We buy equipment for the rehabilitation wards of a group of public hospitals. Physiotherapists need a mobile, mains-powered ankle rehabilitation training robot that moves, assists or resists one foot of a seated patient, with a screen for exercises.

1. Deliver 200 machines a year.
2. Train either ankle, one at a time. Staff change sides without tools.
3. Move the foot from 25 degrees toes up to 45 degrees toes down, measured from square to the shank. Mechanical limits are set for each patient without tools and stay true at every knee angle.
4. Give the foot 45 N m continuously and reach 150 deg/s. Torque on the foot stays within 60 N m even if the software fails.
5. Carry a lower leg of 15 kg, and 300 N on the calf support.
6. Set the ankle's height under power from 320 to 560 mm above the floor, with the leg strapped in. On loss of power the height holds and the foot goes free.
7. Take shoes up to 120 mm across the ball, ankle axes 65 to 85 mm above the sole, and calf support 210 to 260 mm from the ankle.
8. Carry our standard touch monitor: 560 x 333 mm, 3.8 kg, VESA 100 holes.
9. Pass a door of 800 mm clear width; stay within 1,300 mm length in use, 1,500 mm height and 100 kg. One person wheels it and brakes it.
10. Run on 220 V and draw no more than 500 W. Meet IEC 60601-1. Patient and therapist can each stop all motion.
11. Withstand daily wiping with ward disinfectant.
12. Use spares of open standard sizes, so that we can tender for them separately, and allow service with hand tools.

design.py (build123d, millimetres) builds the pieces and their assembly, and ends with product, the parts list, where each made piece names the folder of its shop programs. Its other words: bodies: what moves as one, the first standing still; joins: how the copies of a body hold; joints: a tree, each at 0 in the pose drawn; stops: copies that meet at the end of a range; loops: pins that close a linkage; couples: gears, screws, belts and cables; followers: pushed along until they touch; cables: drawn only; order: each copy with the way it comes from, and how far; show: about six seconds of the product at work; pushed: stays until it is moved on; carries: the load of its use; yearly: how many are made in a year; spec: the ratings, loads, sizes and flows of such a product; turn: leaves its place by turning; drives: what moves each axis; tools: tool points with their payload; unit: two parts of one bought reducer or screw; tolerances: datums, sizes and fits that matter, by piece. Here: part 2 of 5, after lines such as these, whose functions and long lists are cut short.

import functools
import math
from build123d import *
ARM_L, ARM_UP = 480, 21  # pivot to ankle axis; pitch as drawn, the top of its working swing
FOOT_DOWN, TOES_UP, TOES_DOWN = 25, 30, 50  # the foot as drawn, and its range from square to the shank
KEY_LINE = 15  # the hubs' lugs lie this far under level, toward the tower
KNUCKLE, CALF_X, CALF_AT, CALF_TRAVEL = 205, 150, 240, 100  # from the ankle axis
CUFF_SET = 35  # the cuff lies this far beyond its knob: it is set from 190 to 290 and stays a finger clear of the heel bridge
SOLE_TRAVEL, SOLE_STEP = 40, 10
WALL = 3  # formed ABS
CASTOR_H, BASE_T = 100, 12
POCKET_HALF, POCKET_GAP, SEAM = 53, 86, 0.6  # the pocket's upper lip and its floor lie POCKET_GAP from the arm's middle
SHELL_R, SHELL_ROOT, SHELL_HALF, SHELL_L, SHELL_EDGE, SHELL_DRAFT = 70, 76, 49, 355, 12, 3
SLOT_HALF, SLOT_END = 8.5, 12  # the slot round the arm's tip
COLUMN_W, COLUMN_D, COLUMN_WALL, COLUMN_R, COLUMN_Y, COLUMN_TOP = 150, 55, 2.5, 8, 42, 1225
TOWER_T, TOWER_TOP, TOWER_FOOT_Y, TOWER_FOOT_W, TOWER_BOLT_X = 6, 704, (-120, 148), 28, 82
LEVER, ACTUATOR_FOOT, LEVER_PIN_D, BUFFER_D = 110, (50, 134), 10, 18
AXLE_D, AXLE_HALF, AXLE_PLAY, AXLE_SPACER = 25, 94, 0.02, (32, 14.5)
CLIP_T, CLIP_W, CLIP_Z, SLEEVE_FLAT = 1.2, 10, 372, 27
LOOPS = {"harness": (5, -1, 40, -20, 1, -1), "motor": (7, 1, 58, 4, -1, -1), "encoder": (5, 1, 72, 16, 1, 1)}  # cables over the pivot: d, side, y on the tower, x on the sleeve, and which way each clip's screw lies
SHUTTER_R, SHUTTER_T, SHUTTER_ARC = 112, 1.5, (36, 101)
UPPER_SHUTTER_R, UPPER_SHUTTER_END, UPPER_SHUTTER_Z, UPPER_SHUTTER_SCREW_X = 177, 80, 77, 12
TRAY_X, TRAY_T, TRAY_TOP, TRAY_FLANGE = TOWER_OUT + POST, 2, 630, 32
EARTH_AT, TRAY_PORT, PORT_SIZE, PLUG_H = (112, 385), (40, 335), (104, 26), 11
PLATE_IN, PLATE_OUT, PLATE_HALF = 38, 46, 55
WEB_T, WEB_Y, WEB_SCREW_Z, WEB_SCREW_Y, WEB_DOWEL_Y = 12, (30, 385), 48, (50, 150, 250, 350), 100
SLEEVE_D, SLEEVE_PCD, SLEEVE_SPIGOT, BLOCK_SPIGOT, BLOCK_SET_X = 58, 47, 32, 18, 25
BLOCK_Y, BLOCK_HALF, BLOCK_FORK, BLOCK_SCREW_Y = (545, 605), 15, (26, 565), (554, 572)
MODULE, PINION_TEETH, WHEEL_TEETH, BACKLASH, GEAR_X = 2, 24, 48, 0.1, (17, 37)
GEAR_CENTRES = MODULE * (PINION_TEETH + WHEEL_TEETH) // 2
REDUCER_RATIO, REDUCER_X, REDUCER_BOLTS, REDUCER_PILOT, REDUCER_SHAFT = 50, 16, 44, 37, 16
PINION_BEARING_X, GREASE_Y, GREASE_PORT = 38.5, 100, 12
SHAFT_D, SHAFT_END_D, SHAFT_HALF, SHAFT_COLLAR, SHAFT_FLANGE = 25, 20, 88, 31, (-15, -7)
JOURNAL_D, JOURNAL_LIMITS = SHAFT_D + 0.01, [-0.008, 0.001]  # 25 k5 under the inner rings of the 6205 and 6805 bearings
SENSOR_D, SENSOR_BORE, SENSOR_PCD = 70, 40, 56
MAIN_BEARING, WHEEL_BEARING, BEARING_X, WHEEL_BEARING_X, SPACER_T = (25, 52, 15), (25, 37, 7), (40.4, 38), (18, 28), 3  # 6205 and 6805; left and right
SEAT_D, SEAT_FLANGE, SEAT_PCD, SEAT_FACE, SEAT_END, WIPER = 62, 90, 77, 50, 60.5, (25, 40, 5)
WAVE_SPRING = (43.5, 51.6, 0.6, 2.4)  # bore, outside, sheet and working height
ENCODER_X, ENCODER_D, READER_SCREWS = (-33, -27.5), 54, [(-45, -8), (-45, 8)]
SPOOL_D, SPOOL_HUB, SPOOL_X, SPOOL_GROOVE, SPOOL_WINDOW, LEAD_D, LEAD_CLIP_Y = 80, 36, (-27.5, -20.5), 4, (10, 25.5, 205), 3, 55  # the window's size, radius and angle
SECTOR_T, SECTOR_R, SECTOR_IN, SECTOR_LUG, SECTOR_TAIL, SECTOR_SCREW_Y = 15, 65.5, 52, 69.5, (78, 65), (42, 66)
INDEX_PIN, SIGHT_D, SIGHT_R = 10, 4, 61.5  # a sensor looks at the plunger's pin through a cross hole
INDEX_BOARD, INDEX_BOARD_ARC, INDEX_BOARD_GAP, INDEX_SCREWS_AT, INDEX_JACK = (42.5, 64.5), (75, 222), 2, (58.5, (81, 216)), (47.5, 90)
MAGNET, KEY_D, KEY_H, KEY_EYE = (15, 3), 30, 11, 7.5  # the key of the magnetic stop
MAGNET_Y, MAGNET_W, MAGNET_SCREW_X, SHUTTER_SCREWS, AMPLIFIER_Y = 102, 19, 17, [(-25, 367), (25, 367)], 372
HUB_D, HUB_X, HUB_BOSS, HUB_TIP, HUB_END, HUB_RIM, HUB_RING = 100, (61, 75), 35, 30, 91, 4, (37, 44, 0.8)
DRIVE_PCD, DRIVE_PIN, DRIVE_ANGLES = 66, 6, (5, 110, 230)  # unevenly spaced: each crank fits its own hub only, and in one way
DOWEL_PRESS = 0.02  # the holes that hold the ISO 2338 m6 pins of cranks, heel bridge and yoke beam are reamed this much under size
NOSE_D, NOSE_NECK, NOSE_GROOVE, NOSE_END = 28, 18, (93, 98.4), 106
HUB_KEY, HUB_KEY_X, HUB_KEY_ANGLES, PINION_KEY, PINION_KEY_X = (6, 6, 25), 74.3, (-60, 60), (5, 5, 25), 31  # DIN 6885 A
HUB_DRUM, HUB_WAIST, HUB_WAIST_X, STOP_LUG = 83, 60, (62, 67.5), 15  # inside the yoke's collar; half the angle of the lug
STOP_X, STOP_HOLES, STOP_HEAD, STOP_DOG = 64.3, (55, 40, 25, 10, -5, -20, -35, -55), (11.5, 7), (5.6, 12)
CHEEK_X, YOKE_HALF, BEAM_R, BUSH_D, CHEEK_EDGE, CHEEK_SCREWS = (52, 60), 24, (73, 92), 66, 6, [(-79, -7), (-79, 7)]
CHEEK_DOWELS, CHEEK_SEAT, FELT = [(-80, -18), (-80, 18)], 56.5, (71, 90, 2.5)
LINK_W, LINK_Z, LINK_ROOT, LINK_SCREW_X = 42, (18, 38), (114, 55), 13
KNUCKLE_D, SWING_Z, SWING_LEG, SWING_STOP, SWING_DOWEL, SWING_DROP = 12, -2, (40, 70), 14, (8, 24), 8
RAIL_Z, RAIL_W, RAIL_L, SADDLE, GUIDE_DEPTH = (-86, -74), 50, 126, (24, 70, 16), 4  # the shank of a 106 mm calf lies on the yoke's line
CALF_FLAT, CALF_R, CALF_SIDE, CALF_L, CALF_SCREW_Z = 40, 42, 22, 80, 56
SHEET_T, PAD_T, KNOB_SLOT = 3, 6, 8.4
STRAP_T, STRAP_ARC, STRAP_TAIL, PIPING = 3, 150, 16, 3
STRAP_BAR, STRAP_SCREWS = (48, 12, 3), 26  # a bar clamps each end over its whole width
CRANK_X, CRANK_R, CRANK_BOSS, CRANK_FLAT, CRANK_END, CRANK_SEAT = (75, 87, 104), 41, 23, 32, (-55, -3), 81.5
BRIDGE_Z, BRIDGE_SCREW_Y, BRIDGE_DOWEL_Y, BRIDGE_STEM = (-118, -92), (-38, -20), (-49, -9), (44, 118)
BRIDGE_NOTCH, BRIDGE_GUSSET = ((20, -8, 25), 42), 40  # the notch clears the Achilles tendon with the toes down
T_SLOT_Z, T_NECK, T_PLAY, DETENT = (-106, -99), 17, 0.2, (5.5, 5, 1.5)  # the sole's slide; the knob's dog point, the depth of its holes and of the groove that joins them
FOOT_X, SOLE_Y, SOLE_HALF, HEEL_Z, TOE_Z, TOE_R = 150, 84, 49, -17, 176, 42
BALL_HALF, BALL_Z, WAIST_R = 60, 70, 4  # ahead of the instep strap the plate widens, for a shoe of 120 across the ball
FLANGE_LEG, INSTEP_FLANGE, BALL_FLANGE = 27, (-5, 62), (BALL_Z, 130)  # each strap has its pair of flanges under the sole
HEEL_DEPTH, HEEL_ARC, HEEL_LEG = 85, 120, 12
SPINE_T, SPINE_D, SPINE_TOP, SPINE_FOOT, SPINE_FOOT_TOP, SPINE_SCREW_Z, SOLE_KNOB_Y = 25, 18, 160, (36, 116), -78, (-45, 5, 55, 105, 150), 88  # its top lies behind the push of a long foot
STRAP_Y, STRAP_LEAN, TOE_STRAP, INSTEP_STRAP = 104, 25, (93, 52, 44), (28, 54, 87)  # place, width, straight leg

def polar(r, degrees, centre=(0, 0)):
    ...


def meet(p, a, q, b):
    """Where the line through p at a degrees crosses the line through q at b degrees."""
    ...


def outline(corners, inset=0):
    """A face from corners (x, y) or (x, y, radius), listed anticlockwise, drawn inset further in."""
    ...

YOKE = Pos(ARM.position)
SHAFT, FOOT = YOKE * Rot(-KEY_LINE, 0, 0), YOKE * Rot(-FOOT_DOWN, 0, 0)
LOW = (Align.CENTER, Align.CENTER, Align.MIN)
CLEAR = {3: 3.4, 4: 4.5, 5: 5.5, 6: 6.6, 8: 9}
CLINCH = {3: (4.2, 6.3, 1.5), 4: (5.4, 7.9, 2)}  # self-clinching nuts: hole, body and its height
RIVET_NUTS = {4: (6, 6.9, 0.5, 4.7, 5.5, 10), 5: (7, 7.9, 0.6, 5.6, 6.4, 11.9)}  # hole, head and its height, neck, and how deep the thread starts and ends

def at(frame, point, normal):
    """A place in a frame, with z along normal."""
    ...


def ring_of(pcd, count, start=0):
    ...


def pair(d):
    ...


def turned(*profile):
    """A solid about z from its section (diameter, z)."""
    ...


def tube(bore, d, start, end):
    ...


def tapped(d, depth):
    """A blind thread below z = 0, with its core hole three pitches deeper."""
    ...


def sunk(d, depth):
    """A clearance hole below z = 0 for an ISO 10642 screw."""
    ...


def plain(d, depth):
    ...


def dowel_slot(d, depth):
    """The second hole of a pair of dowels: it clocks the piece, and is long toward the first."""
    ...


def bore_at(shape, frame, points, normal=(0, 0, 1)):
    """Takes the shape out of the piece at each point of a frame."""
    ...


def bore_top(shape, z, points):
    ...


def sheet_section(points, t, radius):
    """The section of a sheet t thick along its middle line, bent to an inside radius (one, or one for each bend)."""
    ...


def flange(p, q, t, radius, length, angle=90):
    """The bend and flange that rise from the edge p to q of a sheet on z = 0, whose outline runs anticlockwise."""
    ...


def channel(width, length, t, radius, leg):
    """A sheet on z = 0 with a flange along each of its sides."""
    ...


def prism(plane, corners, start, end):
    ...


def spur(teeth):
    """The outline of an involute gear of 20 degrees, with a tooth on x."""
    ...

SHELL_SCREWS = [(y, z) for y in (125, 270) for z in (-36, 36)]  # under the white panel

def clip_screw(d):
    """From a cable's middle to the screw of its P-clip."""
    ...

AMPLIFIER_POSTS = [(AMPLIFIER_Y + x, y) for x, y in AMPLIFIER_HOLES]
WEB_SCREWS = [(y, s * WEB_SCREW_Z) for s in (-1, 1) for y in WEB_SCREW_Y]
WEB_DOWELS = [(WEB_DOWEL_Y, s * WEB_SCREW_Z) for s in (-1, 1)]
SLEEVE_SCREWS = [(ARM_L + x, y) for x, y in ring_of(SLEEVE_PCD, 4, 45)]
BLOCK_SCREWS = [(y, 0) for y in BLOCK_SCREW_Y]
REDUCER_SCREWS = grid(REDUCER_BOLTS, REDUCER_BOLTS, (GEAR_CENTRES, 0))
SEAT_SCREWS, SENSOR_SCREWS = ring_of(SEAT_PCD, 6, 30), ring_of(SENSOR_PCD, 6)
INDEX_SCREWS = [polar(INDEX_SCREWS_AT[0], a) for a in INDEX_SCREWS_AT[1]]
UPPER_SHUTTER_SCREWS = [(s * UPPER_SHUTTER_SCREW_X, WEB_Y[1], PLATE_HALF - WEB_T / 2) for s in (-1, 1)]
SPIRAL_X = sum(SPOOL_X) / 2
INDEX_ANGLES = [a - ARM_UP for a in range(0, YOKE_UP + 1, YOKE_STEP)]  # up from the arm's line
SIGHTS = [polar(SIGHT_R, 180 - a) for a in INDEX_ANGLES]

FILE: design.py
def make_arm_plate():
    """Both sides of the arm: it is symmetric about its length, and turned over for the left."""
    tail = ARM_L + LEVER + 18
    with BuildPart() as plate:
        with BuildSketch(Plane.XY.offset(PLATE_IN)):
            add(outline([(0, -PLATE_HALF), (ARM_L + 20, -PLATE_HALF, 60), (tail, -18, 12), (tail, 18, 12), (ARM_L + 20, PLATE_HALF, 60), (0, PLATE_HALF)]))
            Circle(PLATE_HALF)
            for x, length in ((218, 160), (428, 36)):  # windows that save weight
                with Locations((x, 0)):
                    RectangleRounded(length, 56, 14, mode=Mode.SUBTRACT)
        extrude(amount=PLATE_OUT - PLATE_IN)
        for d, points in ((SEAT_D, [(0, 0)]), (REDUCER_PILOT, [(GEAR_CENTRES, 0)]), (SLEEVE_SPIGOT, [(ARM_L, 0)]), (BLOCK_SPIGOT, [(ARM_L + LEVER, 0)]), (8, [(GREASE_Y, 0)]),
                          (5, SEAT_SCREWS), (6, WEB_DOWELS), (4, SHELL_SCREWS), (3, READER_SCREWS + AMPLIFIER_POSTS)):
            bore_top(plain(d, 10), PLATE_OUT, points)
        bore_top(sunk(5, 10), PLATE_OUT, WEB_SCREWS + SLEEVE_SCREWS + BLOCK_SCREWS + REDUCER_SCREWS)
    return plate.part


def make_arm_web():
    """Top and bottom of the arm's box."""
    with BuildPart() as web:
        with BuildSketch(Plane.XY.offset(PLATE_HALF - WEB_T)):
            add(outline([(-PLATE_IN, WEB_Y[0]), (PLATE_IN, WEB_Y[0]), (PLATE_IN, WEB_Y[1]), (-PLATE_IN, WEB_Y[1])]))
            with Locations((0, 178), (0, 292)):
                RectangleRounded(40, 100, 12, mode=Mode.SUBTRACT)
        extrude(amount=WEB_T)
        bore_top(plain(5, WEB_T), PLATE_HALF, [(0, y) for y in SECTOR_SCREW_Y])
        bore_top(plain(4, WEB_T), PLATE_HALF, SHUTTER_SCREWS + [(s * MAGNET_SCREW_X, MAGNET_Y) for s in (-1, 1)] + [(SPIRAL_X + clip_screw(LEAD_D), LEAD_CLIP_Y)])
        bore_top(plain(8, WEB_T), PLATE_HALF, [(0, MAGNET_Y)])  # the magnetic stop's lead
        bore_at(tapped(4, 10), Location(), UPPER_SHUTTER_SCREWS, (0, 1, 0))
        for s in (-1, 1):
            bore_at(tapped(5, 10), Location(), [(s * PLATE_IN, y, WEB_SCREW_Z) for y in WEB_SCREW_Y], (s, 0, 0))
            bore_at(plain(6, 10), Location(), [(s * PLATE_IN, WEB_DOWEL_Y, WEB_SCREW_Z)], (s, 0, 0))
    return web.part


def make_pivot_sleeve():
    """Its spigots locate the arm plates, so that the axle passes one bore only. Its flat carries the clips of the cables that enter the arm."""
    spigot = SLEEVE_SPIGOT - 0.02
    end = [(SLEEVE_D, PLATE_IN - 0.5), (SLEEVE_D - 1, PLATE_IN), (spigot, PLATE_IN), (spigot, PLATE_OUT - 0.5), (spigot - 1, PLATE_OUT), (AXLE_D + 1, PLATE_OUT), (AXLE_D, PLATE_OUT - 0.5)]
    with BuildPart() as sleeve:
        add(turned(*[(d, -z) for d, z in reversed(end)], *end))
        for s in (-1, 1):
            bore_at(tapped(5, 10), Pos(0, 0, s * PLATE_IN), ring_of(SLEEVE_PCD, 4, 45), (0, 0, s))
        bore_at(plain(8, SLEEVE_D / 2), Rot(0, 0, -45), [(0, SLEEVE_D / 2, 0)], (0, 1, 0))
        split(bisect_by=Plane.ZX.offset(SLEEVE_FLAT), keep=Keep.BOTTOM)
        bore_at(tapped(4, 7), Location(), [(0, SLEEVE_FLAT, x + hand * clip_screw(d)) for d, _, _, x, _, hand in LOOPS.values()], (0, 1, 0))
    return sleeve.part


def make_pivot_axle():
    d = AXLE_D - AXLE_PLAY
    with BuildPart() as axle:
        add(turned((0, -AXLE_HALF), (d - 2, -AXLE_HALF), (d, 1 - AXLE_HALF), (d, AXLE_HALF - 1), (d - 2, AXLE_HALF), (0, AXLE_HALF)))
        with Locations((0, AXLE_D / 2, 0)):
            Box(AXLE_D, 2, 14, mode=Mode.SUBTRACT)  # flat for the set screw
    return axle.part


def make_axle_spacer():
    """Between the arm and each pivot bearing, it keeps the arm in the middle of the pocket."""
    with BuildPart() as spacer:
        add(tube(AXLE_D + 0.1, AXLE_SPACER[0], 0, AXLE_SPACER[1]))
    return spacer.part


def make_lever_block():
    """Ties the tails of the arm plates and forks round the actuator's rod; its spigots carry the rod's force into the plates."""
    (y0, y1), (gap, root), spigot = BLOCK_Y, BLOCK_FORK, BLOCK_SPIGOT - 0.04
    with BuildPart() as block:
        add(prism(Plane.XY, [(-PLATE_IN, y0), (PLATE_IN, y0), (PLATE_IN, y1), (gap / 2, y1, 3), (gap / 2, root, 7), (-gap / 2, root, 7), (-gap / 2, y1, 3), (-PLATE_IN, y1)], -BLOCK_HALF, BLOCK_HALF))
        for s in (-1, 1):
            add(at(Location(), (0, ARM_L + LEVER, 0), (s, 0, 0)) * turned((0, PLATE_IN), (spigot, PLATE_IN), (spigot, PLATE_OUT - 0.5), (spigot - 1, PLATE_OUT), (0, PLATE_OUT)))
            bore_at(tapped(5, 10), Location(), [(s * PLATE_IN, y, 0) for y in BLOCK_SCREW_Y], (s, 0, 0))
        bore_at(plain(LEVER_PIN_D + 0.03, 2 * PLATE_OUT), Location(), [(PLATE_OUT, ARM_L + LEVER, 0)], (1, 0, 0))
        bore_at(plain(6, y1 - ARM_L - LEVER), Location(), [(BLOCK_SET_X, y1, 0)], (0, 1, 0))  # a set screw holds the pin
    return block.part


def make_lower_shutter():
    """Turns with the arm and closes the pocket below it; its lip closes the shells' open root."""
    r, centre, level = SHUTTER_R - SHUTTER_T / 2, (ARM_L, 0), (SHELL_L + 2, PLATE_HALF + SHUTTER_T / 2)
    (first, a), (last, b) = ((polar(r, 180 - angle, centre), 90 - angle) for angle in SHUTTER_ARC)
    with BuildPart() as shutter:
        with BuildSketch(Plane.YZ):
            add(sheet_section([(level[0], SHELL_ROOT - WALL), level, meet(level, 0, first, a), meet(first, a, last, b), polar(2, b, last)], SHUTTER_T, [SHUTTER_T, SHUTTER_T, SHUTTER_R - SHUTTER_T]))
        extrude(amount=POCKET_HALF - 1.5, both=True)
        bore_top(plain(CLEAR[4], SHUTTER_T), PLATE_HALF + SHUTTER_T, SHUTTER_SCREWS)
    return shutter.part


def make_upper_shutter():
    """Turns with the arm close under the hood's lip, so that no gap opens above the arm when it is lowered."""
    r, centre, level, back = UPPER_SHUTTER_R - SHUTTER_T / 2, (ARM_L, 0), UPPER_SHUTTER_Z + SHUTTER_T / 2, WEB_Y[1] + SHUTTER_T / 2
    (first, a), (last, b) = ((polar(r, 180 - angle, centre), 90 - angle) for angle in (math.degrees(math.asin(level / r)) + 4, UPPER_SHUTTER_END))
    with BuildPart() as shutter:
        with BuildSketch(Plane.YZ):
            add(sheet_section([(back, PLATE_HALF - WEB_T), (back, level), meet((0, level), 0, first, a), meet(first, a, last, b), polar(2, b, last)], SHUTTER_T, [SHUTTER_T, SHUTTER_T, UPPER_SHUTTER_R - SHUTTER_T]))
        extrude(amount=POCKET_HALF - 1.5, both=True)
        with Locations(*[(s * POCKET_HALF, back, level) for s in (-1, 1)]):  # its foot goes between the arm plates
            Box(2 * (POCKET_HALF - PLATE_IN + 1), 12, 2 * (level - PLATE_HALF + WEB_T + 1), mode=Mode.SUBTRACT)
        bore_at(plain(CLEAR[4], SHUTTER_T), Pos(0, SHUTTER_T, 0), UPPER_SHUTTER_SCREWS, (0, 1, 0))
    return shutter.part


def make_bearing_seat():
    """Holds a main bearing and a wiper; its outside is the yoke's journal. The left bearing is bonded against its floor; the right one slides, ahead of a wave spring."""
    pilot, journal, floor, bore = SEAT_D - 0.02, SEAT_D - 0.1, BEARING_X[0] + MAIN_BEARING[2], MAIN_BEARING[1] + 0.02
    with BuildPart() as seat:
        add(turned((MAIN_BEARING[1] + 1, PLATE_IN), (pilot - 1, PLATE_IN), (pilot, PLATE_IN + 0.5), (pilot, PLATE_OUT), (SEAT_FLANGE, PLATE_OUT), (SEAT_FLANGE, SEAT_FACE), (journal, SEAT_FACE),
                   (journal, SEAT_END - 0.5), (journal - 1, SEAT_END), (WIPER[1] + 1, SEAT_END), (WIPER[1], SEAT_END - 0.5), (WIPER[1], floor), (bore, floor), (bore, PLATE_IN + 0.5)))
        bore_top(sunk(5, 5), SEAT_FACE, SEAT_SCREWS)
    return seat.part


def key_floor(key, x, r):
    """The floor of a parallel key's seat on the x side of a shaft of radius r."""
    return Plane((r - key[1] / 2 - 0.5, 0, x), (0, 0, 1), (1, 0, 0))


def keyway(key, x, r):
    with BuildPart(mode=Mode.PRIVATE) as seat:
        with BuildSketch(key_floor(key, x, r)):
            SlotOverall(key[2], key[0])
        extrude(amount=key[1])
    return seat.part


def make_output_shaft():
    end, (f0, f1), step = SHAFT_END_D - 0.02, SHAFT_FLANGE, WHEEL_BEARING_X[0]
    tip = [(JOURNAL_D, HUB_X[0] - 0.5), (SHAFT_D - 1, HUB_X[0]), (end, HUB_X[0]), (end, SHAFT_HALF - 1), (end - 2, SHAFT_HALF), (0, SHAFT_HALF)]
    with BuildPart() as shaft:
        add(turned(*[(d, -z) for d, z in reversed(tip)], (JOURNAL_D, -BEARING_X[0]), (SHAFT_COLLAR - 1, -BEARING_X[0]), (SHAFT_COLLAR, 0.5 - BEARING_X[0]), (SHAFT_COLLAR, f0), (SENSOR_D, f0), (SENSOR_D, f1),
                   (SENSOR_BORE - 0.02, f1), (SENSOR_BORE - 0.02, f1 + 1.5), (SENSOR_BORE - 1, f1 + 2), (28.5, f1 + 2), (28.5, step), (JOURNAL_D, step), *tip))
        bore_top(plain(CLEAR[5], f1 - f0), f1, SENSOR_SCREWS)
        for s in (-1, 1):
            add([Rot(0, 0, a) * keyway(HUB_KEY, s * HUB_KEY_X, SHAFT_END_D / 2) for a in HUB_KEY_ANGLES], mode=Mode.SUBTRACT)
            bore_at(tapped(8, 17), Location(), [(0, 0, s * SHAFT_HALF)], (0, 0, s))
    return shaft.part


def make_lead_spool():
    """Turns with the shaft. The torque sensor's lead comes in through its window and lies in its groove like a clock spring."""
    (x0, x1), (g0, g1), bore = SPOOL_X, (SPIRAL_X + s * SPOOL_GROOVE / 2 for s in (-1, 1)), SHAFT_COLLAR - 0.05
    with BuildPart() as spool:
        add(turned((bore, x0), (SPOOL_D, x0), (SPOOL_D, g0), (SPOOL_HUB + 2, g0), (SPOOL_HUB + 2, g1), (SPOOL_D, g1), (SPOOL_D, x1), (SPOOL_HUB, x1), (SPOOL_HUB, SHAFT_FLANGE[0]),
                   (bore + 1, SHAFT_FLANGE[0]), (bore, SHAFT_FLANGE[0] - 0.5)))
        bore_top(plain(SPOOL_WINDOW[0], x1 - x0), x1, [polar(*SPOOL_WINDOW[1:])])
    return spool.part


def gear(teeth, bore):
    with BuildPart(mode=Mode.PRIVATE) as blank:
        with BuildSketch(Plane.XY.offset(GEAR_X[0])):
            add(spur(teeth))
        extrude(amount=GEAR_X[1] - GEAR_X[0])
        add(turned((0, GEAR_X[0]), (bore + 1, GEAR_X[0]), (bore, GEAR_X[0] + 0.5), (bore, GEAR_X[1] - 0.5), (bore + 1, GEAR_X[1]), (0, GEAR_X[1])), mode=Mode.SUBTRACT)
    return blank.part


def make_gear_wheel():
    """Runs on its own bearings and drives the shaft only through the torque sensor."""
    with BuildPart() as wheel:
        add(gear(WHEEL_TEETH, WHEEL_BEARING[1]))
        bore_top(plain(CLEAR[5], 30) + plain(10, 8), GEAR_X[1], SENSOR_SCREWS)
    return wheel.part


def hub_keyway(key, r):
    return r + key[1] / 2 - 0.2


PINION_END = PINION_BEARING_X + WHEEL_BEARING[2]


def make_pinion():
    """Keyed and bonded on the reducer's shaft; its journal runs in a bearing in the right arm plate."""
    bore, journal = REDUCER_SHAFT, JOURNAL_D
    with BuildPart() as pinion:
        add(gear(PINION_TEETH, bore))
        add(turned((bore, GEAR_X[1] - 1), (28.5, GEAR_X[1] - 1), (28.5, PINION_BEARING_X), (journal, PINION_BEARING_X), (journal, PINION_END - 0.5), (journal - 1, PINION_END), (bore, PINION_END)))
        Box(hub_keyway(PINION_KEY, bore / 2), PINION_KEY[0], PINION_END, align=(Align.MIN, Align.CENTER, Align.MIN), mode=Mode.SUBTRACT)
    return pinion.part


def make_bearing_spacer():
    with BuildPart() as spacer:
        add(tube(SHAFT_D + 0.1, 28.5, 0, SPACER_T))
    return spacer.part


def stop_lug():
    """The hub's waist, with the lug whose flanks meet the stop screws."""
    flanks = [polar(STOP_DOG[0] / 2 + 0.05, s * (STOP_LUG - 90)) for s in (-1, 1)]
    with BuildSketch(mode=Mode.PRIVATE) as waist:
        Polygon(polar(HUB_D / 2, -STOP_LUG, flanks[0]), polar(HUB_D / 2, STOP_LUG, flanks[1]), meet(flanks[0], -STOP_LUG, flanks[1], STOP_LUG), align=None)
        Circle(HUB_WAIST / 2)
        fillet([v for v in waist.vertices() if 0 < v.X < HUB_WAIST / 2], 4.5)
    return waist.sketch


def make_hub():
    (back, face), (w0, w1), (r0, r1, deep) = HUB_X, HUB_WAIST_X, HUB_RING
    with BuildPart() as hub:
        add(turned((SHAFT_END_D + 1, back), (HUB_TIP, back), (HUB_TIP, w0), (HUB_DRUM, w0), (HUB_DRUM, face - HUB_RIM), (HUB_D - 1, face - HUB_RIM), (HUB_D, face - HUB_RIM + 0.5), (HUB_D, face - 1), (HUB_D - 2, face),
                   (HUB_BOSS - 0.05, face), (HUB_BOSS - 0.05, face + 7), (HUB_TIP, HUB_END), (SHAFT_END_D, HUB_END), (SHAFT_END_D, back + 0.5)))
        with BuildSketch(Plane.XY.offset(w0)):
            Circle(HUB_D / 2)
            add(stop_lug(), mode=Mode.SUBTRACT)
        extrude(amount=w1 - w0, mode=Mode.SUBTRACT)
        add(tube(r0, r1, face - deep, face), mode=Mode.SUBTRACT)  # the ring round the boss
        for a in HUB_KEY_ANGLES:
            with Locations(Rot(0, 0, a)):
                Box(hub_keyway(HUB_KEY, SHAFT_END_D / 2), HUB_KEY[0], HUB_END, align=(Align.MIN, Align.CENTER, Align.MIN), mode=Mode.SUBTRACT)
        bore_top(plain(DRIVE_PIN + 0.1, 6.5), face, [polar(DRIVE_PCD / 2, a) for a in DRIVE_ANGLES])
    return hub.part


NOSE_SEAT = NOSE_END - 8


def make_hub_nose():
    """Clamps the hub on the shaft. The foot crank bears on its outer land, and its plunger catches in the groove."""
    (g0, g1), pilot, land = NOSE_GROOVE, SHAFT_END_D - 0.02, NOSE_D - 0.05
    with BuildPart() as nose:
        add(turned((8.5, HUB_END - 2), (pilot - 1, HUB_END - 2), (pilot, HUB_END - 1.5), (pilot, HUB_END), (land, HUB_END), (land, g0), (NOSE_NECK, g0), (NOSE_NECK, g1), (land, g1),
                   (land, NOSE_END - 1), (land - 2, NOSE_END), (14, NOSE_END), (14, NOSE_SEAT), (8.5, NOSE_SEAT)))
    return nose.part


def make_index_sector():
    """Lies in the slot round the arm's tip. The yoke's plunger enters its holes, and its lugs end the yoke's swing."""
    (tail_y, tail_z), nose = SECTOR_TAIL, 8.1
    with BuildPart() as sector:
        with BuildSketch(Plane.XY.offset(-SECTOR_T / 2)):
            Circle(SECTOR_LUG)
            low, high = polar(nose, 270 - INDEX_ANGLES[0]), polar(nose, 90 - INDEX_ANGLES[-1])
            Polygon(low, high, polar(200, 180 - INDEX_ANGLES[-1], high), (-200, 200), polar(200, 180 - INDEX_ANGLES[0], low), align=None, mode=Mode.SUBTRACT)
            with Locations((SLOT_END - 2, 0)):
                Rectangle(200, 200, align=(Align.MIN, Align.CENTER), mode=Mode.SUBTRACT)
            Circle(SECTOR_R)
            add(outline([(0, -tail_z), (tail_y, -tail_z), (tail_y, tail_z), (0, tail_z)]))
            Circle(SECTOR_IN, mode=Mode.SUBTRACT)
            add(outline([(WEB_Y[0] - 0.5, -PLATE_HALF), (200, -PLATE_HALF), (200, PLATE_HALF), (WEB_Y[0] - 0.5, PLATE_HALF)]), mode=Mode.SUBTRACT)
        extrude(amount=SECTOR_T)
        for a in INDEX_ANGLES:
            bore_at(plain(INDEX_PIN + 0.1, SECTOR_R - SECTOR_IN + 2), Location(), [(*polar(SECTOR_R, 180 - a), 0)], (*polar(1, 180 - a), 0))
        bore_at(plain(SIGHT_D, SECTOR_T / 2), Pos(0, 0, -SECTOR_T / 2), SIGHTS, (0, 0, -1))
        bore_at(tapped(3, 6), Pos(0, 0, -SECTOR_T / 2), INDEX_SCREWS, (0, 0, -1))
        for s in (-1, 1):
            bore_at(sunk(5, tail_z - PLATE_HALF), Location(), [(y, s * tail_z, 0) for y in SECTOR_SCREW_Y], (0, s, 0))
    return sector.part


def make_stop_key():
    """Its magnet holds it on the steel seat of the switch; the patient's cord pulls it off."""
    with BuildPart() as key:
        add(turned((0, MAGNET[1]), (MAGNET[0] + 0.25, MAGNET[1]), (MAGNET[0] + 0.25, 0), (KEY_D, 0), (KEY_D, 3), (KEY_D - 4, 5), (16, 5), (16, KEY_H - 1), (14, KEY_H), (0, KEY_H)))
        bore_at(plain(3, 16), Location(), [(0, 8, KEY_EYE)], (0, 1, 0))
    return key.part


# ================================================================ calf support
STOP_ANGLES = (-KEY_LINE + FOOT_DOWN + TOES_UP + STOP_LUG, -KEY_LINE + FOOT_DOWN - TOES_DOWN - STOP_LUG)
COLLAR_BORE, COLLAR_END = HUB_DRUM + 1, HUB_X[1] - HUB_RIM - 1
LINK_SCREWS = [(s * LINK_SCREW_X, -sum(BEAM_R) / 2) for s in (-1, 1)]
RAIL_SCREWS = [(sum(SWING_LEG) / 2, -KNUCKLE + s * 11) for s in (-1, 1)]
SADDLE_Z = RAIL_Z[1] - GUIDE_DEPTH
SADDLE_SCREWS = [(0, -14), (0, 18)]
CALF = YOKE * Pos(CALF_X, -CALF_AT, SADDLE_Z + SADDLE[2])
CALF_HALF = CALF_FLAT / 2 + CALF_R + SHEET_T


def make_yoke_cheek():
    """Its collar covers the hub's lug; the stop screws go in from outside."""
    with BuildPart() as cheek:
        with BuildSketch(Plane.XY.offset(CHEEK_X[0])) as face:
            Circle(HUB_D / 2)
            Rectangle(BEAM_R[1], 2 * YOKE_HALF, align=(Align.MAX, Align.CENTER))
            fillet(face.vertices().group_by(Axis.X)[1], 8)
            Circle(BUSH_D / 2, mode=Mode.SUBTRACT)
        extrude(amount=CHEEK_X[1] - CHEEK_X[0])
        fillet(cheek.edges().group_by(Axis.X)[0].sort_by(Axis.Z)[-1], CHEEK_EDGE)
        add(tube(COLLAR_BORE, HUB_D, CHEEK_X[1], COLLAR_END))
        for a in STOP_HOLES:
            bore_at(plain(8, (HUB_D - COLLAR_BORE) / 2 + 1), Location(), [(*polar(HUB_D / 2, a), STOP_X)], (*polar(1, a), 0))
        bore_top(plain(CLEAR[6], 10) + plain(11, CHEEK_X[1] - CHEEK_SEAT), CHEEK_X[1], CHEEK_SCREWS)
        bore_top(plain(5, 10), CHEEK_X[1], CHEEK_DOWELS[:1])
        bore_top(Rot(0, 0, 90) * dowel_slot(5, 10), CHEEK_X[1], CHEEK_DOWELS[1:])
    return cheek.part


STOP_THREAD, STOP_RELIEF = (HUB_D - COLLAR_BORE) / 2 - 0.3, (6.2, 2)


def make_stop_screw():
    """Set by hand; its head is knurled, and its dog point stands in the way of the hub's lug."""
    (head, high), (dog, long), (neck, wide) = STOP_HEAD, STOP_DOG, STOP_RELIEF
    with BuildPart() as screw:
        add(turned((0, -long), (dog - 0.6, -long), (dog, 0.3 - long), (dog, -STOP_THREAD), (6.6, -STOP_THREAD), (8, 0.7 - STOP_THREAD), (8, -wide), (neck, -wide), (neck, 0),
                   (head, 0), (head, high - 0.5), (head - 1, high), (0, high)))
    return screw.part


def make_friction_washer():
    """Felt, squeezed from 2.5 to 2 between a bearing seat and the yoke: the yoke stays where it is when its plunger is out."""
    with BuildPart() as washer:
        add(tube(FELT[0], FELT[1], 0, FELT[2]))
    return washer.part


def make_yoke_bush():
    with BuildPart() as bush:
        add(turned((SEAT_D + 1, SEAT_FACE + 0.2), (BUSH_D + 4, SEAT_FACE + 0.2), (BUSH_D + 4, CHEEK_X[0]), (BUSH_D + 0.06, CHEEK_X[0]), (BUSH_D + 0.06, CHEEK_X[1] - 0.5),
                   (BUSH_D - 0.6, CHEEK_X[1]), (SEAT_D + 0.1, CHEEK_X[1]), (SEAT_D + 0.1, SEAT_FACE + 0.7)))
    return bush.part


def make_yoke_beam():
    with BuildPart() as beam:
        with Locations((0, -sum(BEAM_R) / 2, 0)):
            Box(2 * CHEEK_X[0], BEAM_R[1] - BEAM_R[0], 2 * YOKE_HALF)
        bore_at(plain(16, 30), Location(), [(0, -BEAM_R[1], 0)], (0, -1, 0))  # M16 x 1.5 for the plunger
        bore_top(tapped(6, 13.5), YOKE_HALF, LINK_SCREWS)
        for s in (-1, 1):
            bore_at(tapped(6, 17), Location(), [(s * CHEEK_X[0], *p) for p in CHEEK_SCREWS], (s, 0, 0))
            bore_at(plain(5 - DOWEL_PRESS, 10), Location(), [(s * CHEEK_X[0], *p) for p in CHEEK_DOWELS], (s, 0, 0))
    return beam.part


LINK_SEAT, SWING_GROOVE, SWING_LOCK, SWING_PRESS = 43, (SWING_DOWEL[0] + 0.4, 2.5), SWING_DOWEL[0] + 0.05, SWING_DOWEL[0] - 0.03


def swing_groove():
    return SlotArc(CenterArc((0, -KNUCKLE), SWING_STOP, 180, 180, mode=Mode.PRIVATE), SWING_GROOVE[0], mode=Mode.PRIVATE)

def make_knuckle_arm():
    """The swing arm's dowel runs in the curved groove, and the knob draws it up into the hole at either end."""
    half = LINK_W / 2
    with BuildPart() as arm:
        with BuildSketch(Plane.XY.offset(LINK_Z[0])):
            add(outline([(-half, -KNUCKLE), (half, -KNUCKLE), (half, -BEAM_R[0], 4), (-half, -BEAM_R[0], 4)]))
            with Locations((0, -KNUCKLE)):
                Circle(half)
                Circle(KNUCKLE_D / 2, mode=Mode.SUBTRACT)
        extrude(amount=LINK_Z[1] - LINK_Z[0])
        add(prism(Plane.XY, [(-half, -LINK_ROOT[0], 4), (half, -LINK_ROOT[0], 4), (half, -BEAM_R[0], 4), (-half, -BEAM_R[0], 4)], LINK_Z[1], LINK_ROOT[1]))
        with Locations((0, -BEAM_R[1] - 0.1, YOKE_HALF)):
            Box(2 * LINK_W, 40, 20, align=(Align.CENTER, Align.MIN, Align.MAX), mode=Mode.SUBTRACT)  # sits on the beam
        bore_top(turned((0, 0), (KNUCKLE_D + 1, 0), (KNUCKLE_D - 1, -1), (0, -1)), LINK_Z[1], [(0, -KNUCKLE)])  # lead-in for the pin
        bore_top(plain(CLEAR[6], 40) + plain(11, LINK_ROOT[1] - LINK_SEAT), LINK_ROOT[1], LINK_SCREWS)
        with BuildSketch(Plane.XY.offset(LINK_Z[0])):
            add(swing_groove())
        extrude(amount=SWING_GROOVE[1], mode=Mode.SUBTRACT)
        bore_at(plain(SWING_LOCK, SWING_GROOVE[1] + SWING_DROP), Location(), [(s * SWING_STOP, -KNUCKLE, LINK_Z[0]) for s in (-1, 1)], (0, 0, -1))
    return arm.part


PIN_SHOULDER, PIN_END, PIN_RELIEF = SWING_Z + 0.5, SWING_Z - 14.5, (6.2, 2.5)


def make_knuckle_pin():
    tight, free, top = KNUCKLE_D + 0.04, KNUCKLE_D - 0.05, LINK_Z[1]
    with BuildPart() as pin:
        add(turned((0, PIN_END), (6.4, PIN_END), (8, PIN_END + 0.8), (8, PIN_SHOULDER - PIN_RELIEF[1]), (PIN_RELIEF[0], PIN_SHOULDER - PIN_RELIEF[1]), (PIN_RELIEF[0], PIN_SHOULDER), (free - 1, PIN_SHOULDER),
                   (free, PIN_SHOULDER + 0.5), (free, LINK_Z[0] + 0.5), (tight, LINK_Z[0] + 1), (tight, top), (24, top), (24, top + 1.5), (22, top + 2.5), (0, top + 2.5)))
    return pin.part


def make_swing_arm():
    half, (x0, x1) = LINK_W / 2, SWING_LEG
    with BuildPart() as arm:
        add(prism(Plane.XZ, [(0, SWING_Z), (x0, SWING_Z, 10), (x0, RAIL_Z[1]), (x1, RAIL_Z[1]), (x1, LINK_Z[0], 12), (0, LINK_Z[0])], -half, half))
        add(tube(0, LINK_W, SWING_Z, LINK_Z[0]))
        bore_top(plain(KNUCKLE_D, LINK_Z[0] - SWING_Z), LINK_Z[0], [(0, 0)])
        bore_top(plain(SWING_PRESS, LINK_Z[0] - SWING_Z), LINK_Z[0], [(SWING_STOP, 0)])
        bore_at(tapped(8, 16), Pos(0, KNUCKLE, RAIL_Z[1]), RAIL_SCREWS, (0, 0, -1))
    return arm.part


def make_calf_rail():
    """Symmetric about the swing arm, so that it serves on either side; on the left the cuff is turned round on it."""
    x0, x1, y, half = CALF_X - RAIL_W / 2, CALF_X + RAIL_W / 2, RAIL_L / 2, LINK_W / 2
    with BuildPart() as rail:
        add(prism(Plane.XY, [(SWING_LEG[0], -half, 5), (x0, -half, 20), (x0, -y, 6), (x1, -y, 6), (x1, y, 6), (x0, y, 6), (x0, half, 20), (SWING_LEG[0], half, 5)], *RAIL_Z))
        with Locations((CALF_X, 0, SADDLE_Z)):
            Box(SADDLE[0] + 0.2, RAIL_L, GUIDE_DEPTH, align=LOW, mode=Mode.SUBTRACT)
        with BuildSketch(Plane((CALF_X, 0, SADDLE_Z))):
            SlotCenterToCenter(CALF_TRAVEL, KNOB_SLOT, rotation=90)
        extrude(amount=-20, mode=Mode.SUBTRACT)
        bore_at(plain(CLEAR[8], 20), Pos(0, KNUCKLE, RAIL_Z[1]), RAIL_SCREWS)
    return rail.part


def make_calf_saddle():
    with BuildPart() as saddle:
        with BuildSketch():
            with Locations((0, CUFF_SET + SADDLE[0] / 2)):
                RectangleRounded(*SADDLE[:2], 3, align=(Align.CENTER, Align.MAX))
        extrude(amount=-SADDLE[2])
        bore_top(plain(8, SADDLE[2]), 0, [(0, CUFF_SET)])
        bore_top(plain(4, SADDLE[2]), 0, SADDLE_SCREWS)
    return saddle.part


def make_calf_tray():
    with BuildPart() as tray:
        add(channel(CALF_FLAT, CALF_L, SHEET_T, CALF_R, CALF_SIDE))
        bore_top(sunk(4, SHEET_T), SHEET_T, SADDLE_SCREWS)
        for s in (-1, 1):
            bore_at(plain(4, SHEET_T), Location(), [(s * CALF_HALF, y, CALF_SCREW_Z) for y, _ in pair(STRAP_SCREWS)], (s, 0, 0))
    return tray.part


def make_calf_pad():
    with BuildPart() as pad:
        add(channel(CALF_FLAT, CALF_L, PAD_T, CALF_R - PAD_T, CALF_SIDE))
    return pad.part


def hoop(r, t, width):
    """The heel's arc of inside radius r about z; it starts on x, and has a straight leg at each end."""
    with BuildPart(mode=Mode.PRIVATE) as band:
        with BuildSketch():
            with BuildLine():
                arc = CenterArc((0, 0), r + t / 2, 0, HEEL_ARC)
                Line(arc @ 0, arc @ 0 - (arc % 0) * HEEL_LEG)
                Line(arc @ 1, arc @ 1 + (arc % 1) * HEEL_LEG)
            trace(line_width=t)
        extrude(amount=width / 2, both=True)
    return band.part.clean()


def strap(r, width, leg, s):
    """Half a hook-and-loop band, clamped by its end: the strap (-1) of loop fabric closes over the tongue (1) of hook fabric."""
    # the fabric's pile is drawn smooth
    with BuildPart() as band:
        with BuildSketch():
            with BuildLine():
                arc = CenterArc((STRAP_T / 2, 0), r + STRAP_T * (s < 0), 90 - 90 * s, s * STRAP_ARC)
                Line(arc @ 0, arc @ 0 - Vector(0, leg + STRAP_TAIL))
            trace(line_width=STRAP_T)
        extrude(amount=width / 2, both=True)
        fillet(band.edges().filter_by(Axis.X).group_by(Axis.Y)[0], 9)
        bore_at(plain(CLEAR[4], STRAP_T), Location(), [(s * (r + STRAP_T), -leg, z) for z, _ in pair(STRAP_SCREWS)], (s, 0, 0))
    return band.part


def make_strap_bar():
    with BuildPart() as bar:
        with BuildSketch():
            RectangleRounded(*STRAP_BAR[:2], 4)
        extrude(amount=STRAP_BAR[2])
        bore_top(plain(CLEAR[4], STRAP_BAR[2]), STRAP_BAR[2], pair(STRAP_SCREWS))
    return bar.part


CALF_BAND = (54, 24)  # width and straight leg
CALF_STRAP = CALF * Plane((0, 0, CALF_SCREW_Z + CALF_BAND[1]), (1, 0, 0), (0, -1, 0)).location


def make_calf_strap():
    return strap(CALF_HALF, *CALF_BAND, -1)


def make_calf_tongue():
    return strap(CALF_HALF, *CALF_BAND, 1)


# ================================================================ foot support
# A stirrup with a crank on each side of the foot: the right foot's goes on the right hub, the other on the left hub
CRANK_PINS = {s: [polar(DRIVE_PCD / 2, a + s * (FOOT_DOWN - KEY_LINE)) for a in DRIVE_ANGLES] for s in (-1, 1)}
CRANK_LOCK_X, BRIDGE_SCREW_Z, SPINE_Z = sum(NOSE_GROOVE) / 2, sum(BRIDGE_Z) / 2, T_SLOT_Z[0] + T_PLAY
SLOT_START = (FOOT_X, SPINE_FOOT[0] - SOLE_TRAVEL / 2 - 1)
BRIDGE_DOWELS = [(y, BRIDGE_SCREW_Z) for y in BRIDGE_DOWEL_Y]  # they carry the ankle's torque into the bridge
SOLE = FOOT * Plane((FOOT_X, SOLE_Y, 0), (-1, 0, 0), (0, 1, 0)).location  # z points away from the foot
HEEL = SOLE * Pos(0, HEEL_Z, 0) * Rot(0, 0, 270 - HEEL_ARC / 2)
BALL_OUT, SOLE_OUT = BALL_HALF + 2 * SHEET_T, SOLE_HALF + 2 * SHEET_T
STRAPS = [FOOT * Pos(FOOT_X, STRAP_Y, z) * Rot(-STRAP_LEAN, 0, 0) * Rot(180, 0, 0) * Pos(0, leg, 0) for z, _, leg in (TOE_STRAP, INSTEP_STRAP)]
STRAP_SEATS = [frame * Plane((s * half, -leg, 0), (0, 0, 1), (s, 0, 0)).location for frame, half, (_, _, leg) in zip(STRAPS, (BALL_OUT, SOLE_OUT), (TOE_STRAP, INSTEP_STRAP)) for s in (-1, 1)]  # on the flanges


def foot_crank(s):
    """Bears on a hub's boss and on its nose, takes torque by three pins, and is locked by a plunger."""
    (face, back, end), r = CRANK_X, CRANK_R
    with BuildPart() as crank:
        add(prism(Plane.XY, [(CRANK_END[0], BRIDGE_Z[0] - 2, 5), (CRANK_END[1], BRIDGE_Z[0] - 2, 5), (CRANK_END[1], BRIDGE_Z[1] + 2, 5), (-42, -76, 10), (r, -23, r - 1), (r, r, r - 1),
                             (-r, r, r - 1), (-r, -30, 25), (-78, -82, 30)], face, back))
        with BuildSketch(Plane.XY.offset(back)) as boss:
            Circle(CRANK_BOSS)
            Rectangle(CRANK_FLAT, 20, align=(Align.MAX, Align.CENTER))
            fillet(boss.vertices().group_by(Axis.X)[1], 6.5)
        extrude(amount=end - back)
        add(turned((0, face), (HUB_BOSS + 1.6, face), (HUB_BOSS, face + 0.8), (HUB_BOSS, HUB_END + 0.5), (NOSE_D, HUB_END + 0.5), (NOSE_D, end), (0, end)), mode=Mode.SUBTRACT)
        bore_top(plain(DRIVE_PIN, back - face), back, BRIDGE_DOWELS[:1])
        bore_top(dowel_slot(DRIVE_PIN, back - face), back, BRIDGE_DOWELS[1:])
        bore_at(plain(10, CRANK_FLAT), Location(), [(-CRANK_FLAT, 0, CRANK_LOCK_X)], (-1, 0, 0))  # M10 x 1 for the plunger
        bore_at(plain(CLEAR[6], back - face) + plain(11, CRANK_SEAT - face), Location(), [(y, BRIDGE_SCREW_Z, face) for y in BRIDGE_SCREW_Y], (0, 0, -1))
        if s < 0:
            mirror(about=Plane.XZ, mode=Mode.REPLACE)
        bore_top(plain(DRIVE_PIN - DOWEL_PRESS, back - face), back, CRANK_PINS[s])
    return crank.part


def make_right_foot_crank():
    return foot_crank(1)


def make_left_foot_crank():
    return foot_crank(-1)


def make_heel_bridge():
    """Runs from crank to crank behind the heel; the foot's spine slides in the T-slot of its stem."""
    (y0, y1), (width, end), (floor, lips) = CRANK_END, BRIDGE_STEM, T_SLOT_Z
    reach = FOOT_X - CRANK_X[1]
    half = [BRIDGE_NOTCH[0], (BRIDGE_NOTCH[1], y0, 6), (reach, y0), (reach, y1), (width / 2, BRIDGE_GUSSET, 30), (width / 2, end, 6)]
    with BuildPart() as bridge:
        add(prism(Plane.XY, [(FOOT_X + x, *rest) for x, *rest in half] + [(FOOT_X - x, *rest) for x, *rest in reversed(half)], *BRIDGE_Z))
        for wide, low, high in ((SPINE_T + T_PLAY, floor, lips), (T_NECK + T_PLAY, lips, BRIDGE_Z[1])):
            with BuildSketch(Plane.XY.offset(low)):
                SlotCenterPoint((FOOT_X, end), SLOT_START, wide)
            extrude(amount=high - low, mode=Mode.SUBTRACT)
        bore_top(plain(8, floor - BRIDGE_Z[0]), floor, [(FOOT_X, SOLE_KNOB_Y)])
        for s in (-1, 1):
            bore_at(tapped(6, 16.5), Location(), [(FOOT_X + s * reach, y, BRIDGE_SCREW_Z) for y in BRIDGE_SCREW_Y], (s, 0, 0))
            bore_at(plain(DRIVE_PIN - DOWEL_PRESS, 14), Location(), [(FOOT_X + s * reach, *p) for p in BRIDGE_DOWELS], (s, 0, 0))
    return bridge.part


def detent_groove():
    return SlotCenterPoint((SOLE_KNOB_Y, 0), (SOLE_KNOB_Y + SOLE_TRAVEL / 2, 0), DETENT[0] + 0.5, mode=Mode.PRIVATE)


def make_foot_spine():
    """The knob's dog point enters one of the holes in its T-shaped foot, and presses it against the slot's lips. Drawn back, it runs in a groove whose ends stop the slide."""
    front, top, (y0, y1), (dog, deep, groove) = SOLE_Y + SHEET_T, SPINE_FOOT_TOP, SPINE_FOOT, DETENT
    with BuildPart() as spine:
        add(prism(Plane.XY, [(y0, SPINE_Z), (y1, SPINE_Z), (y1, top, 6), (front + SPINE_D + 4, top + 30, 40), (front + SPINE_D - 3, SPINE_TOP, 6), (front, SPINE_TOP),
                             (front, top, 6.5), (y0, top, 6)], -SPINE_T / 2, SPINE_T / 2))
        with Locations(*[(y0, T_SLOT_Z[1], s * SPINE_T / 2) for s in (-1, 1)]):
            Box(y1 - y0, BRIDGE_Z[1] - T_SLOT_Z[1] + T_PLAY, SPINE_T - T_NECK, align=(Align.MIN, Align.MIN, Align.CENTER), mode=Mode.SUBTRACT)
        with BuildSketch(Plane.XZ.offset(-SPINE_Z)):
            add(detent_groove())
        extrude(amount=-groove, mode=Mode.SUBTRACT)
        bore_at(tapped(4, 9), Location(), [(front, z, 0) for z in SPINE_SCREW_Z], (-1, 0, 0))
        bore_at(plain(dog + 0.1, deep), Location(), [(SOLE_KNOB_Y + y, SPINE_Z, 0) for y in range(-SOLE_TRAVEL // 2, SOLE_TRAVEL // 2 + 1, SOLE_STEP)], (0, -1, 0))
    return spine.part


def sole_outline(inset):
    half = [(SOLE_HALF - inset, HEEL_Z), (SOLE_HALF - inset, BALL_Z + inset, WAIST_R + inset), (BALL_HALF - inset, BALL_Z + inset), (BALL_HALF - inset, TOE_Z - inset, TOE_R)]
    with BuildSketch(mode=Mode.PRIVATE) as sole:
        add(outline(half + [(-x, *rest) for x, *rest in reversed(half)]))
        with Locations((0, HEEL_Z)):
            Circle(SOLE_HALF - inset)
    return sole.sketch


def make_foot_plate():
    """The foot stands on the face z = 0. The flanges are bent away from it, so that the tread is open at both sides and only the straps hold the foot."""
    with BuildPart() as plate:
        extrude(sole_outline(0), amount=SHEET_T)
        for half, (start, end) in ((SOLE_HALF, INSTEP_FLANGE), (BALL_HALF, BALL_FLANGE)):
            add([flange((half, start), (half, end), SHEET_T, SHEET_T, FLANGE_LEG), flange((-half, end), (-half, start), SHEET_T, SHEET_T, FLANGE_LEG)])
        bore_at(sunk(4, SHEET_T), Location(), [(0, z, 0) for z in SPINE_SCREW_Z], (0, 0, -1))
        for seat in STRAP_SEATS:
            bore_at(plain(CLEAR[4], SHEET_T), SOLE.inverse() * seat, pair(STRAP_SCREWS))
    return plate.part


def make_heel_cup():
    with BuildPart() as cup:
        add(hoop(SOLE_HALF, SHEET_T, HEEL_DEPTH))
    return cup.part


HEEL_PAD = HEEL_DEPTH - SHEET_T - PAD_T


def make_heel_pad():
    with BuildPart() as pad:
        add(hoop(SOLE_HALF - PAD_T, PAD_T, HEEL_PAD))
    return pad.part


def make_sole_pad():
    with BuildPart() as pad:
        extrude(sole_outline(1), amount=PAD_T)
    return pad.part


def make_toe_strap():
    return strap(BALL_OUT, *TOE_STRAP[1:], -1)


def make_toe_tongue():
    return strap(BALL_OUT, *TOE_STRAP[1:], 1)


def make_instep_strap():
    return strap(SOLE_OUT, *INSTEP_STRAP[1:], -1)


def make_instep_tongue():
    return strap(SOLE_OUT, *INSTEP_STRAP[1:], 1)


# ================================================================ standard parts
HEADS = {"ISO4762": {3: (5.5, 3, 2.5), 4: (7, 4, 3), 5: (8.5, 5, 4), 6: (10, 6, 5), 8: (13, 8, 6)},  # across, high, key
         "ISO7380": {3: (5.7, 1.65, 2), 4: (7.6, 2.2, 2.5), 5: (9.5, 2.75, 3), 6: (10.5, 3.3, 4)},
         "ISO10642": {3: (6.72, 1.86, 2), 4: (8.96, 2.48, 2.5), 5: (11.2, 3.1, 3), 6: (13.44, 3.72, 4)}}
HEXAGONS = {"ISO4017": {12: (18, 7.5)}, "ISO4032": {3: (5.5, 2.4), 4: (7, 3.2)}, "ISO10511": {4: (7, 3.2, 5), 8: (13, 6.8, 9.2)}, "DIN1587": {12: (18, 9.6)}}  # across flats, high
WASHERS = {4: (4.3, 9, 0.8), 8: (8.4, 16, 1.6), 12: (13, 24, 2.5)}
FEMALE = 9  # thread of the hexagon standoffs


def hexagon(af, start, end):
    with BuildPart(mode=Mode.PRIVATE) as bar:
        with BuildSketch(Plane.XY.offset(start)):
            RegularPolygon(af / 2, 6, major_radius=False)
        extrude(amount=end - start)
    return bar.part


def slab(width, depth, radius, start, end, centre=(0, 0)):
    return prism(Plane.XY, [(centre[0] + i * width / 2, centre[1] + j * depth / 2, radius) for i, j in ((-1, -1), (1, -1), (1, 1), (-1, 1))], start, end)


@functools.cache
def standard(name):
    """A screw, nut, washer, dowel, stud or standoff by its designation."""
    kind, size = name.split()[0], next(w for w in name.split() if w[0].isdigit() or w[0] == "M")
    d, length = (*(int(v) for v in size.lstrip("M").split("x")), 0)[:2]
    shank = [(0, -length), (0.78 * d, -length), (d, 0.11 * d - length)]
    with BuildPart(mode=Mode.PRIVATE) as part:
        if kind in HEADS:
            across, high, key = HEADS[kind][d]
            head = {"ISO4762": [(d, 0), (across, 0), (across, 0.9 * high), (0.9 * across, high), (0, high)], "ISO10642": [(d, -high), (across, 0), (0, 0)],
                    "ISO7380": [(d, 0), (across, 0), (across, 0.15 * high), (0.86 * across, 0.55 * high), (0.6 * across, 0.88 * high), (0.42 * across, high), (0, high)]}[kind]
            add(turned(*shank, *head))
            add(hexagon(key, head[-1][1] - 0.55 * high, high), mode=Mode.SUBTRACT)
        elif kind in HEXAGONS:
            af, high, *collar = HEXAGONS[kind][d]
            add(hexagon(af, 0, high))
            if kind == "ISO4017":
                add(turned(*shank, (d, 0), (0, 0)))
            if kind == "ISO10511":
                add(turned((0, high), (0.94 * af, high), (0.8 * af, *collar), (0, *collar)))
            if kind == "DIN1587":
                add(tube(0, 0.95 * af, high, 2 * d - 0.475 * af))
                with Locations((0, 0, 2 * d - 0.475 * af)):
                    Sphere(0.475 * af, arc_size1=0, align=(Align.CENTER, Align.CENTER, Align.MIN))
            if kind != "ISO4017":
                add(tube(0, d, 0, max([1.2 * d, *collar])), mode=Mode.SUBTRACT)
        elif kind == "ISO4026":
            add(turned(*shank, (d, 0), (0, 0)))
            add(hexagon(d / 2, -d / 2, 0), mode=Mode.SUBTRACT)
        elif kind == "ISO7089":
            add(tube(*WASHERS[d][:2], 0, WASHERS[d][2]))
        elif kind == "ISO2338":
            add(turned((0, 0), (0.8 * d, 0), (d, 0.1 * d), (d, length - 0.1 * d), (0.8 * d, length), (0, length)))
        elif kind == "CLINCH":
            hole, body, high = CLINCH[d]
            add(turned((d, -0.9), (hole, -0.9), (hole, 0), (body, 0), (body, high), (d, high)))
        elif kind == "STUD":
            add(turned((0, 0), (d, 0), (d, length - 0.11 * d), (0.78 * d, length), (0, length)))
        else:
            add([hexagon(HEXAGONS["ISO4032"][d][0], 0, length), plain(d, int(name.split()[-1]))])
            add(tube(0, d, length - min(FEMALE, length - 3), length), mode=Mode.SUBTRACT)
    return part.part


def raceway(play):
    """The balls of a main bearing are drawn as a rib of its outer ring, which runs in the inner ring's groove"""
    middle = MAIN_BEARING[2] / 2
    return [(33.6 + play, middle + 3 - play), (30.6 + play, middle + 1.5 - play), (30.6 + play, middle - 1.5 + play), (33.6 + play, middle - 3 + play)]


def make_main_inner_ring():
    bore, _, width = MAIN_BEARING
    return turned((33.6, width), *raceway(0), (33.6, 0), (bore, 0), (bore, width))


def make_main_outer_ring():
    d, width = MAIN_BEARING[1:]
    return turned((33.7, 0.3), (44, 0.3), (44, 0), (d, 0), (d, width), (44, width), (44, width - 0.3), (33.7, width - 0.3), *raceway(0.1))


def make_wheel_bearing():
    return tube(*WHEEL_BEARING[:2], 0, WHEEL_BEARING[2])


def make_pinion_inner_ring():
    return tube(WHEEL_BEARING[0], 28.6, 0, WHEEL_BEARING[2])


def make_pinion_outer_ring():
    d, width = WHEEL_BEARING[1:]
    return turned((28.7, 0.3), (33.4, 0.3), (33.4, 0), (d, 0), (d, width), (33.4, width), (33.4, width - 0.3), (28.7, width - 0.3))


def make_wiper():
    bore, d, width = WIPER
    return turned((bore, width - 1.5), (bore + 6, width - 1.5), (bore + 6, 0), (d, 0), (d, width), (bore, width))


def make_wave_spring():
    """Three waves, drawn at its working height."""
    bore, d, t, high = WAVE_SPRING
    waves = [Edge.make_spline([(*polar(r, a), (high - t) / 2 * (1 + polar(1, 3 * a)[0])) for a in range(0, 360, 10)], periodic=True) for r in (bore / 2, d / 2)]
    with BuildPart() as spring:
        extrude(Face.make_surface_from_curves(*waves), amount=t, dir=(0, 0, 1))
    return spring.part


def make_hardened_dowel():
    d, length = SWING_DOWEL
    return turned((0, 0), (d - 0.9, 0), (d, 1.6), (d, length - 0.4), (d - 0.8, length), (0, length))


def make_board_spacer():
    return tube(3.2, 6, 0, INDEX_BOARD_GAP)


STUD_FLANGE, LUG_SHEET = 1, 0.8


def make_earth_stud():
    return turned((0, 0), (5.5, 0), (5.5, 0.75), (5, STUD_FLANGE), (3.54, STUD_FLANGE), (3.54, 2), (4, 2), (4, 11.6), (3.2, 12), (0, 12))


def make_earth_nut():
    # the teeth under its flange are left off
    with BuildPart() as nut:
        add([hexagon(7, 0, 4.6), turned((0, 0), (10, 0), (10, 0.8), (7, 1.46), (0, 1.46))])
        add(tube(0, 4, 0, 4.6), mode=Mode.SUBTRACT)
    return nut.part


def make_spring_washer():
    """Drawn pressed flat."""
    with BuildPart() as washer:
        add(tube(12.2, 21.1, 0, WASHERS[12][2]))
        add(slab(12, 1, 0, 0, WASHERS[12][2], (6, 0)), mode=Mode.SUBTRACT)
    return washer.part


def rivet_nut(d):
    # its body fills the hole; the collar that setting folds behind the wall is left off
    hole, head, high, neck, start, end = RIVET_NUTS[d]
    return turned((d, -end), (hole - 0.8, -end), (hole, 0.4 - end), (hole, 0), (head, 0), (head, high), (neck, high), (neck, -start), (d, -start))


def p_clip(d):
    """Drawn closed: the cable runs along y, and the screw lies at +x."""
    with BuildPart() as clip:
        with BuildSketch(Plane.XZ):
            Rectangle(clip_screw(d) + CLIP_W / 2, 2 * CLIP_T, align=(Align.MIN, Align.MIN))
            with Locations((0, d / 2 + CLIP_T)):
                Circle(d / 2 + CLIP_T)
                Circle(d / 2, mode=Mode.SUBTRACT)
        extrude(amount=CLIP_W / 2, both=True)
        fillet(clip.edges().filter_by(Axis.Z).group_by(Axis.X)[-1], 0.4 * CLIP_W)
        bore_top(plain(4.4, 2 * CLIP_T), 2 * CLIP_T, [(clip_screw(d), 0)])
    return clip.part


def make_port_edging():
    with BuildPart() as edging:
        for grow, low, high, mode in ((5, -1, TRAY_T + 1, Mode.ADD), (8, 0, TRAY_T, Mode.SUBTRACT), (0, 0, TRAY_T, Mode.ADD), (-2, -1, TRAY_T + 1, Mode.SUBTRACT)):
            with BuildSketch(Plane.XY.offset(low)):
                SlotOverall(PORT_SIZE[0] + grow, PORT_SIZE[1] + grow)
            extrude(amount=high - low, mode=mode)
    return edging.part


def parallel_key(key):
    with BuildPart() as bar:
        with BuildSketch():
            SlotOverall(key[2], key[0])
        extrude(amount=key[1])
        chamfer(bar.faces().sort_by(Axis.Z)[0].edges() + bar.faces().sort_by(Axis.Z)[-1].edges(), 0.3)
    return bar.part


def make_magnet():
    return tube(0, MAGNET[0], 0, MAGNET[1])


def make_buffer():
    return tube(LEVER_PIN_D - 0.3, BUFFER_D, 0, TOWER_T + 7)


def make_shoulder_screw():
    with BuildPart() as screw:
        add(turned((0, -13), (6.4, -13), (8, -12.2), (8, -2.8), (6.25, -2.8), (6.25, 0), (10, 0), (10, 30), (16, 30), (16, 37), (0, 37)))
        add(hexagon(5, 33, 37), mode=Mode.SUBTRACT)
    return screw.part


def make_earth_lug():
    with BuildPart() as lug:
        add([tube(4.3, 8.5, 0, LUG_SHEET), slab(6, 3.4, 0, 0, LUG_SHEET, (5.5, 0))])
        add(Plane.YZ.offset(7.8) * Pos(0, 2.45) * tube(0, 4.9, 0, 10.5))
    return lug.part


def make_grommet():
    return turned((19, -COLUMN_WALL - 2), (29, -COLUMN_WALL - 2), (29, -COLUMN_WALL), (25, -COLUMN_WALL), (25, 0), (29, 0), (29, 2), (19, 2))


# ================================================================ bought units, to their catalogue sizes
CASTOR_WHEEL, CASTOR_TRAIL, CASTOR_STEM = 75, 30, 25
CASTOR_AXLE = (CASTOR_TRAIL, 0, CASTOR_WHEEL / 2 - CASTOR_H)
ACTUATOR_ROD, ACTUATOR_EYE, ACTUATOR_MOTOR, ACTUATOR_CASE = 25, 29.5, 46, (18, 63)
UNIT_FLANGE, UNIT_RING = 14, (1.7, 35.8)  # UCFL205
PLUNGERS = {"yoke": (16, INDEX_PIN, 26, 19, 8, 31, 29), "crank": (10, 5, 17, 13, 6, 21, 20)}  # thread, pin, length, hexagon and its height, knob and its height
PLUNGER_TRAVEL = {"yoke": 8, "crank": 5}
KNOB_STUD, KNOB_BORE, SOLE_STUD, SOLE_DOG = 25, 14, 20, 6
SUPPLY, DRIVER, CONTACTOR, RESISTOR, COMPUTER = (215, 115, 30), (70, 120, 34), (45, 48, 68), (100, 30, 18), (92, 96, 28)
SAFETY_RELAY = (45, 76, 111)
MAGNET_SWITCH, MAGNET_SEAT, FAN_T, INLET_T, INLET_SWITCH = (44, 24, 12), 19, 25, 3, 14


def make_castor_head():
    return turned((0, -9.9), (17, -9.9), (17, -7.9), (12, -7.9), (12, -5), (44, -5), (44, -2), (40, 0), (12, 0), (12, CASTOR_STEM - 1), (10, CASTOR_STEM), (0, CASTOR_STEM))
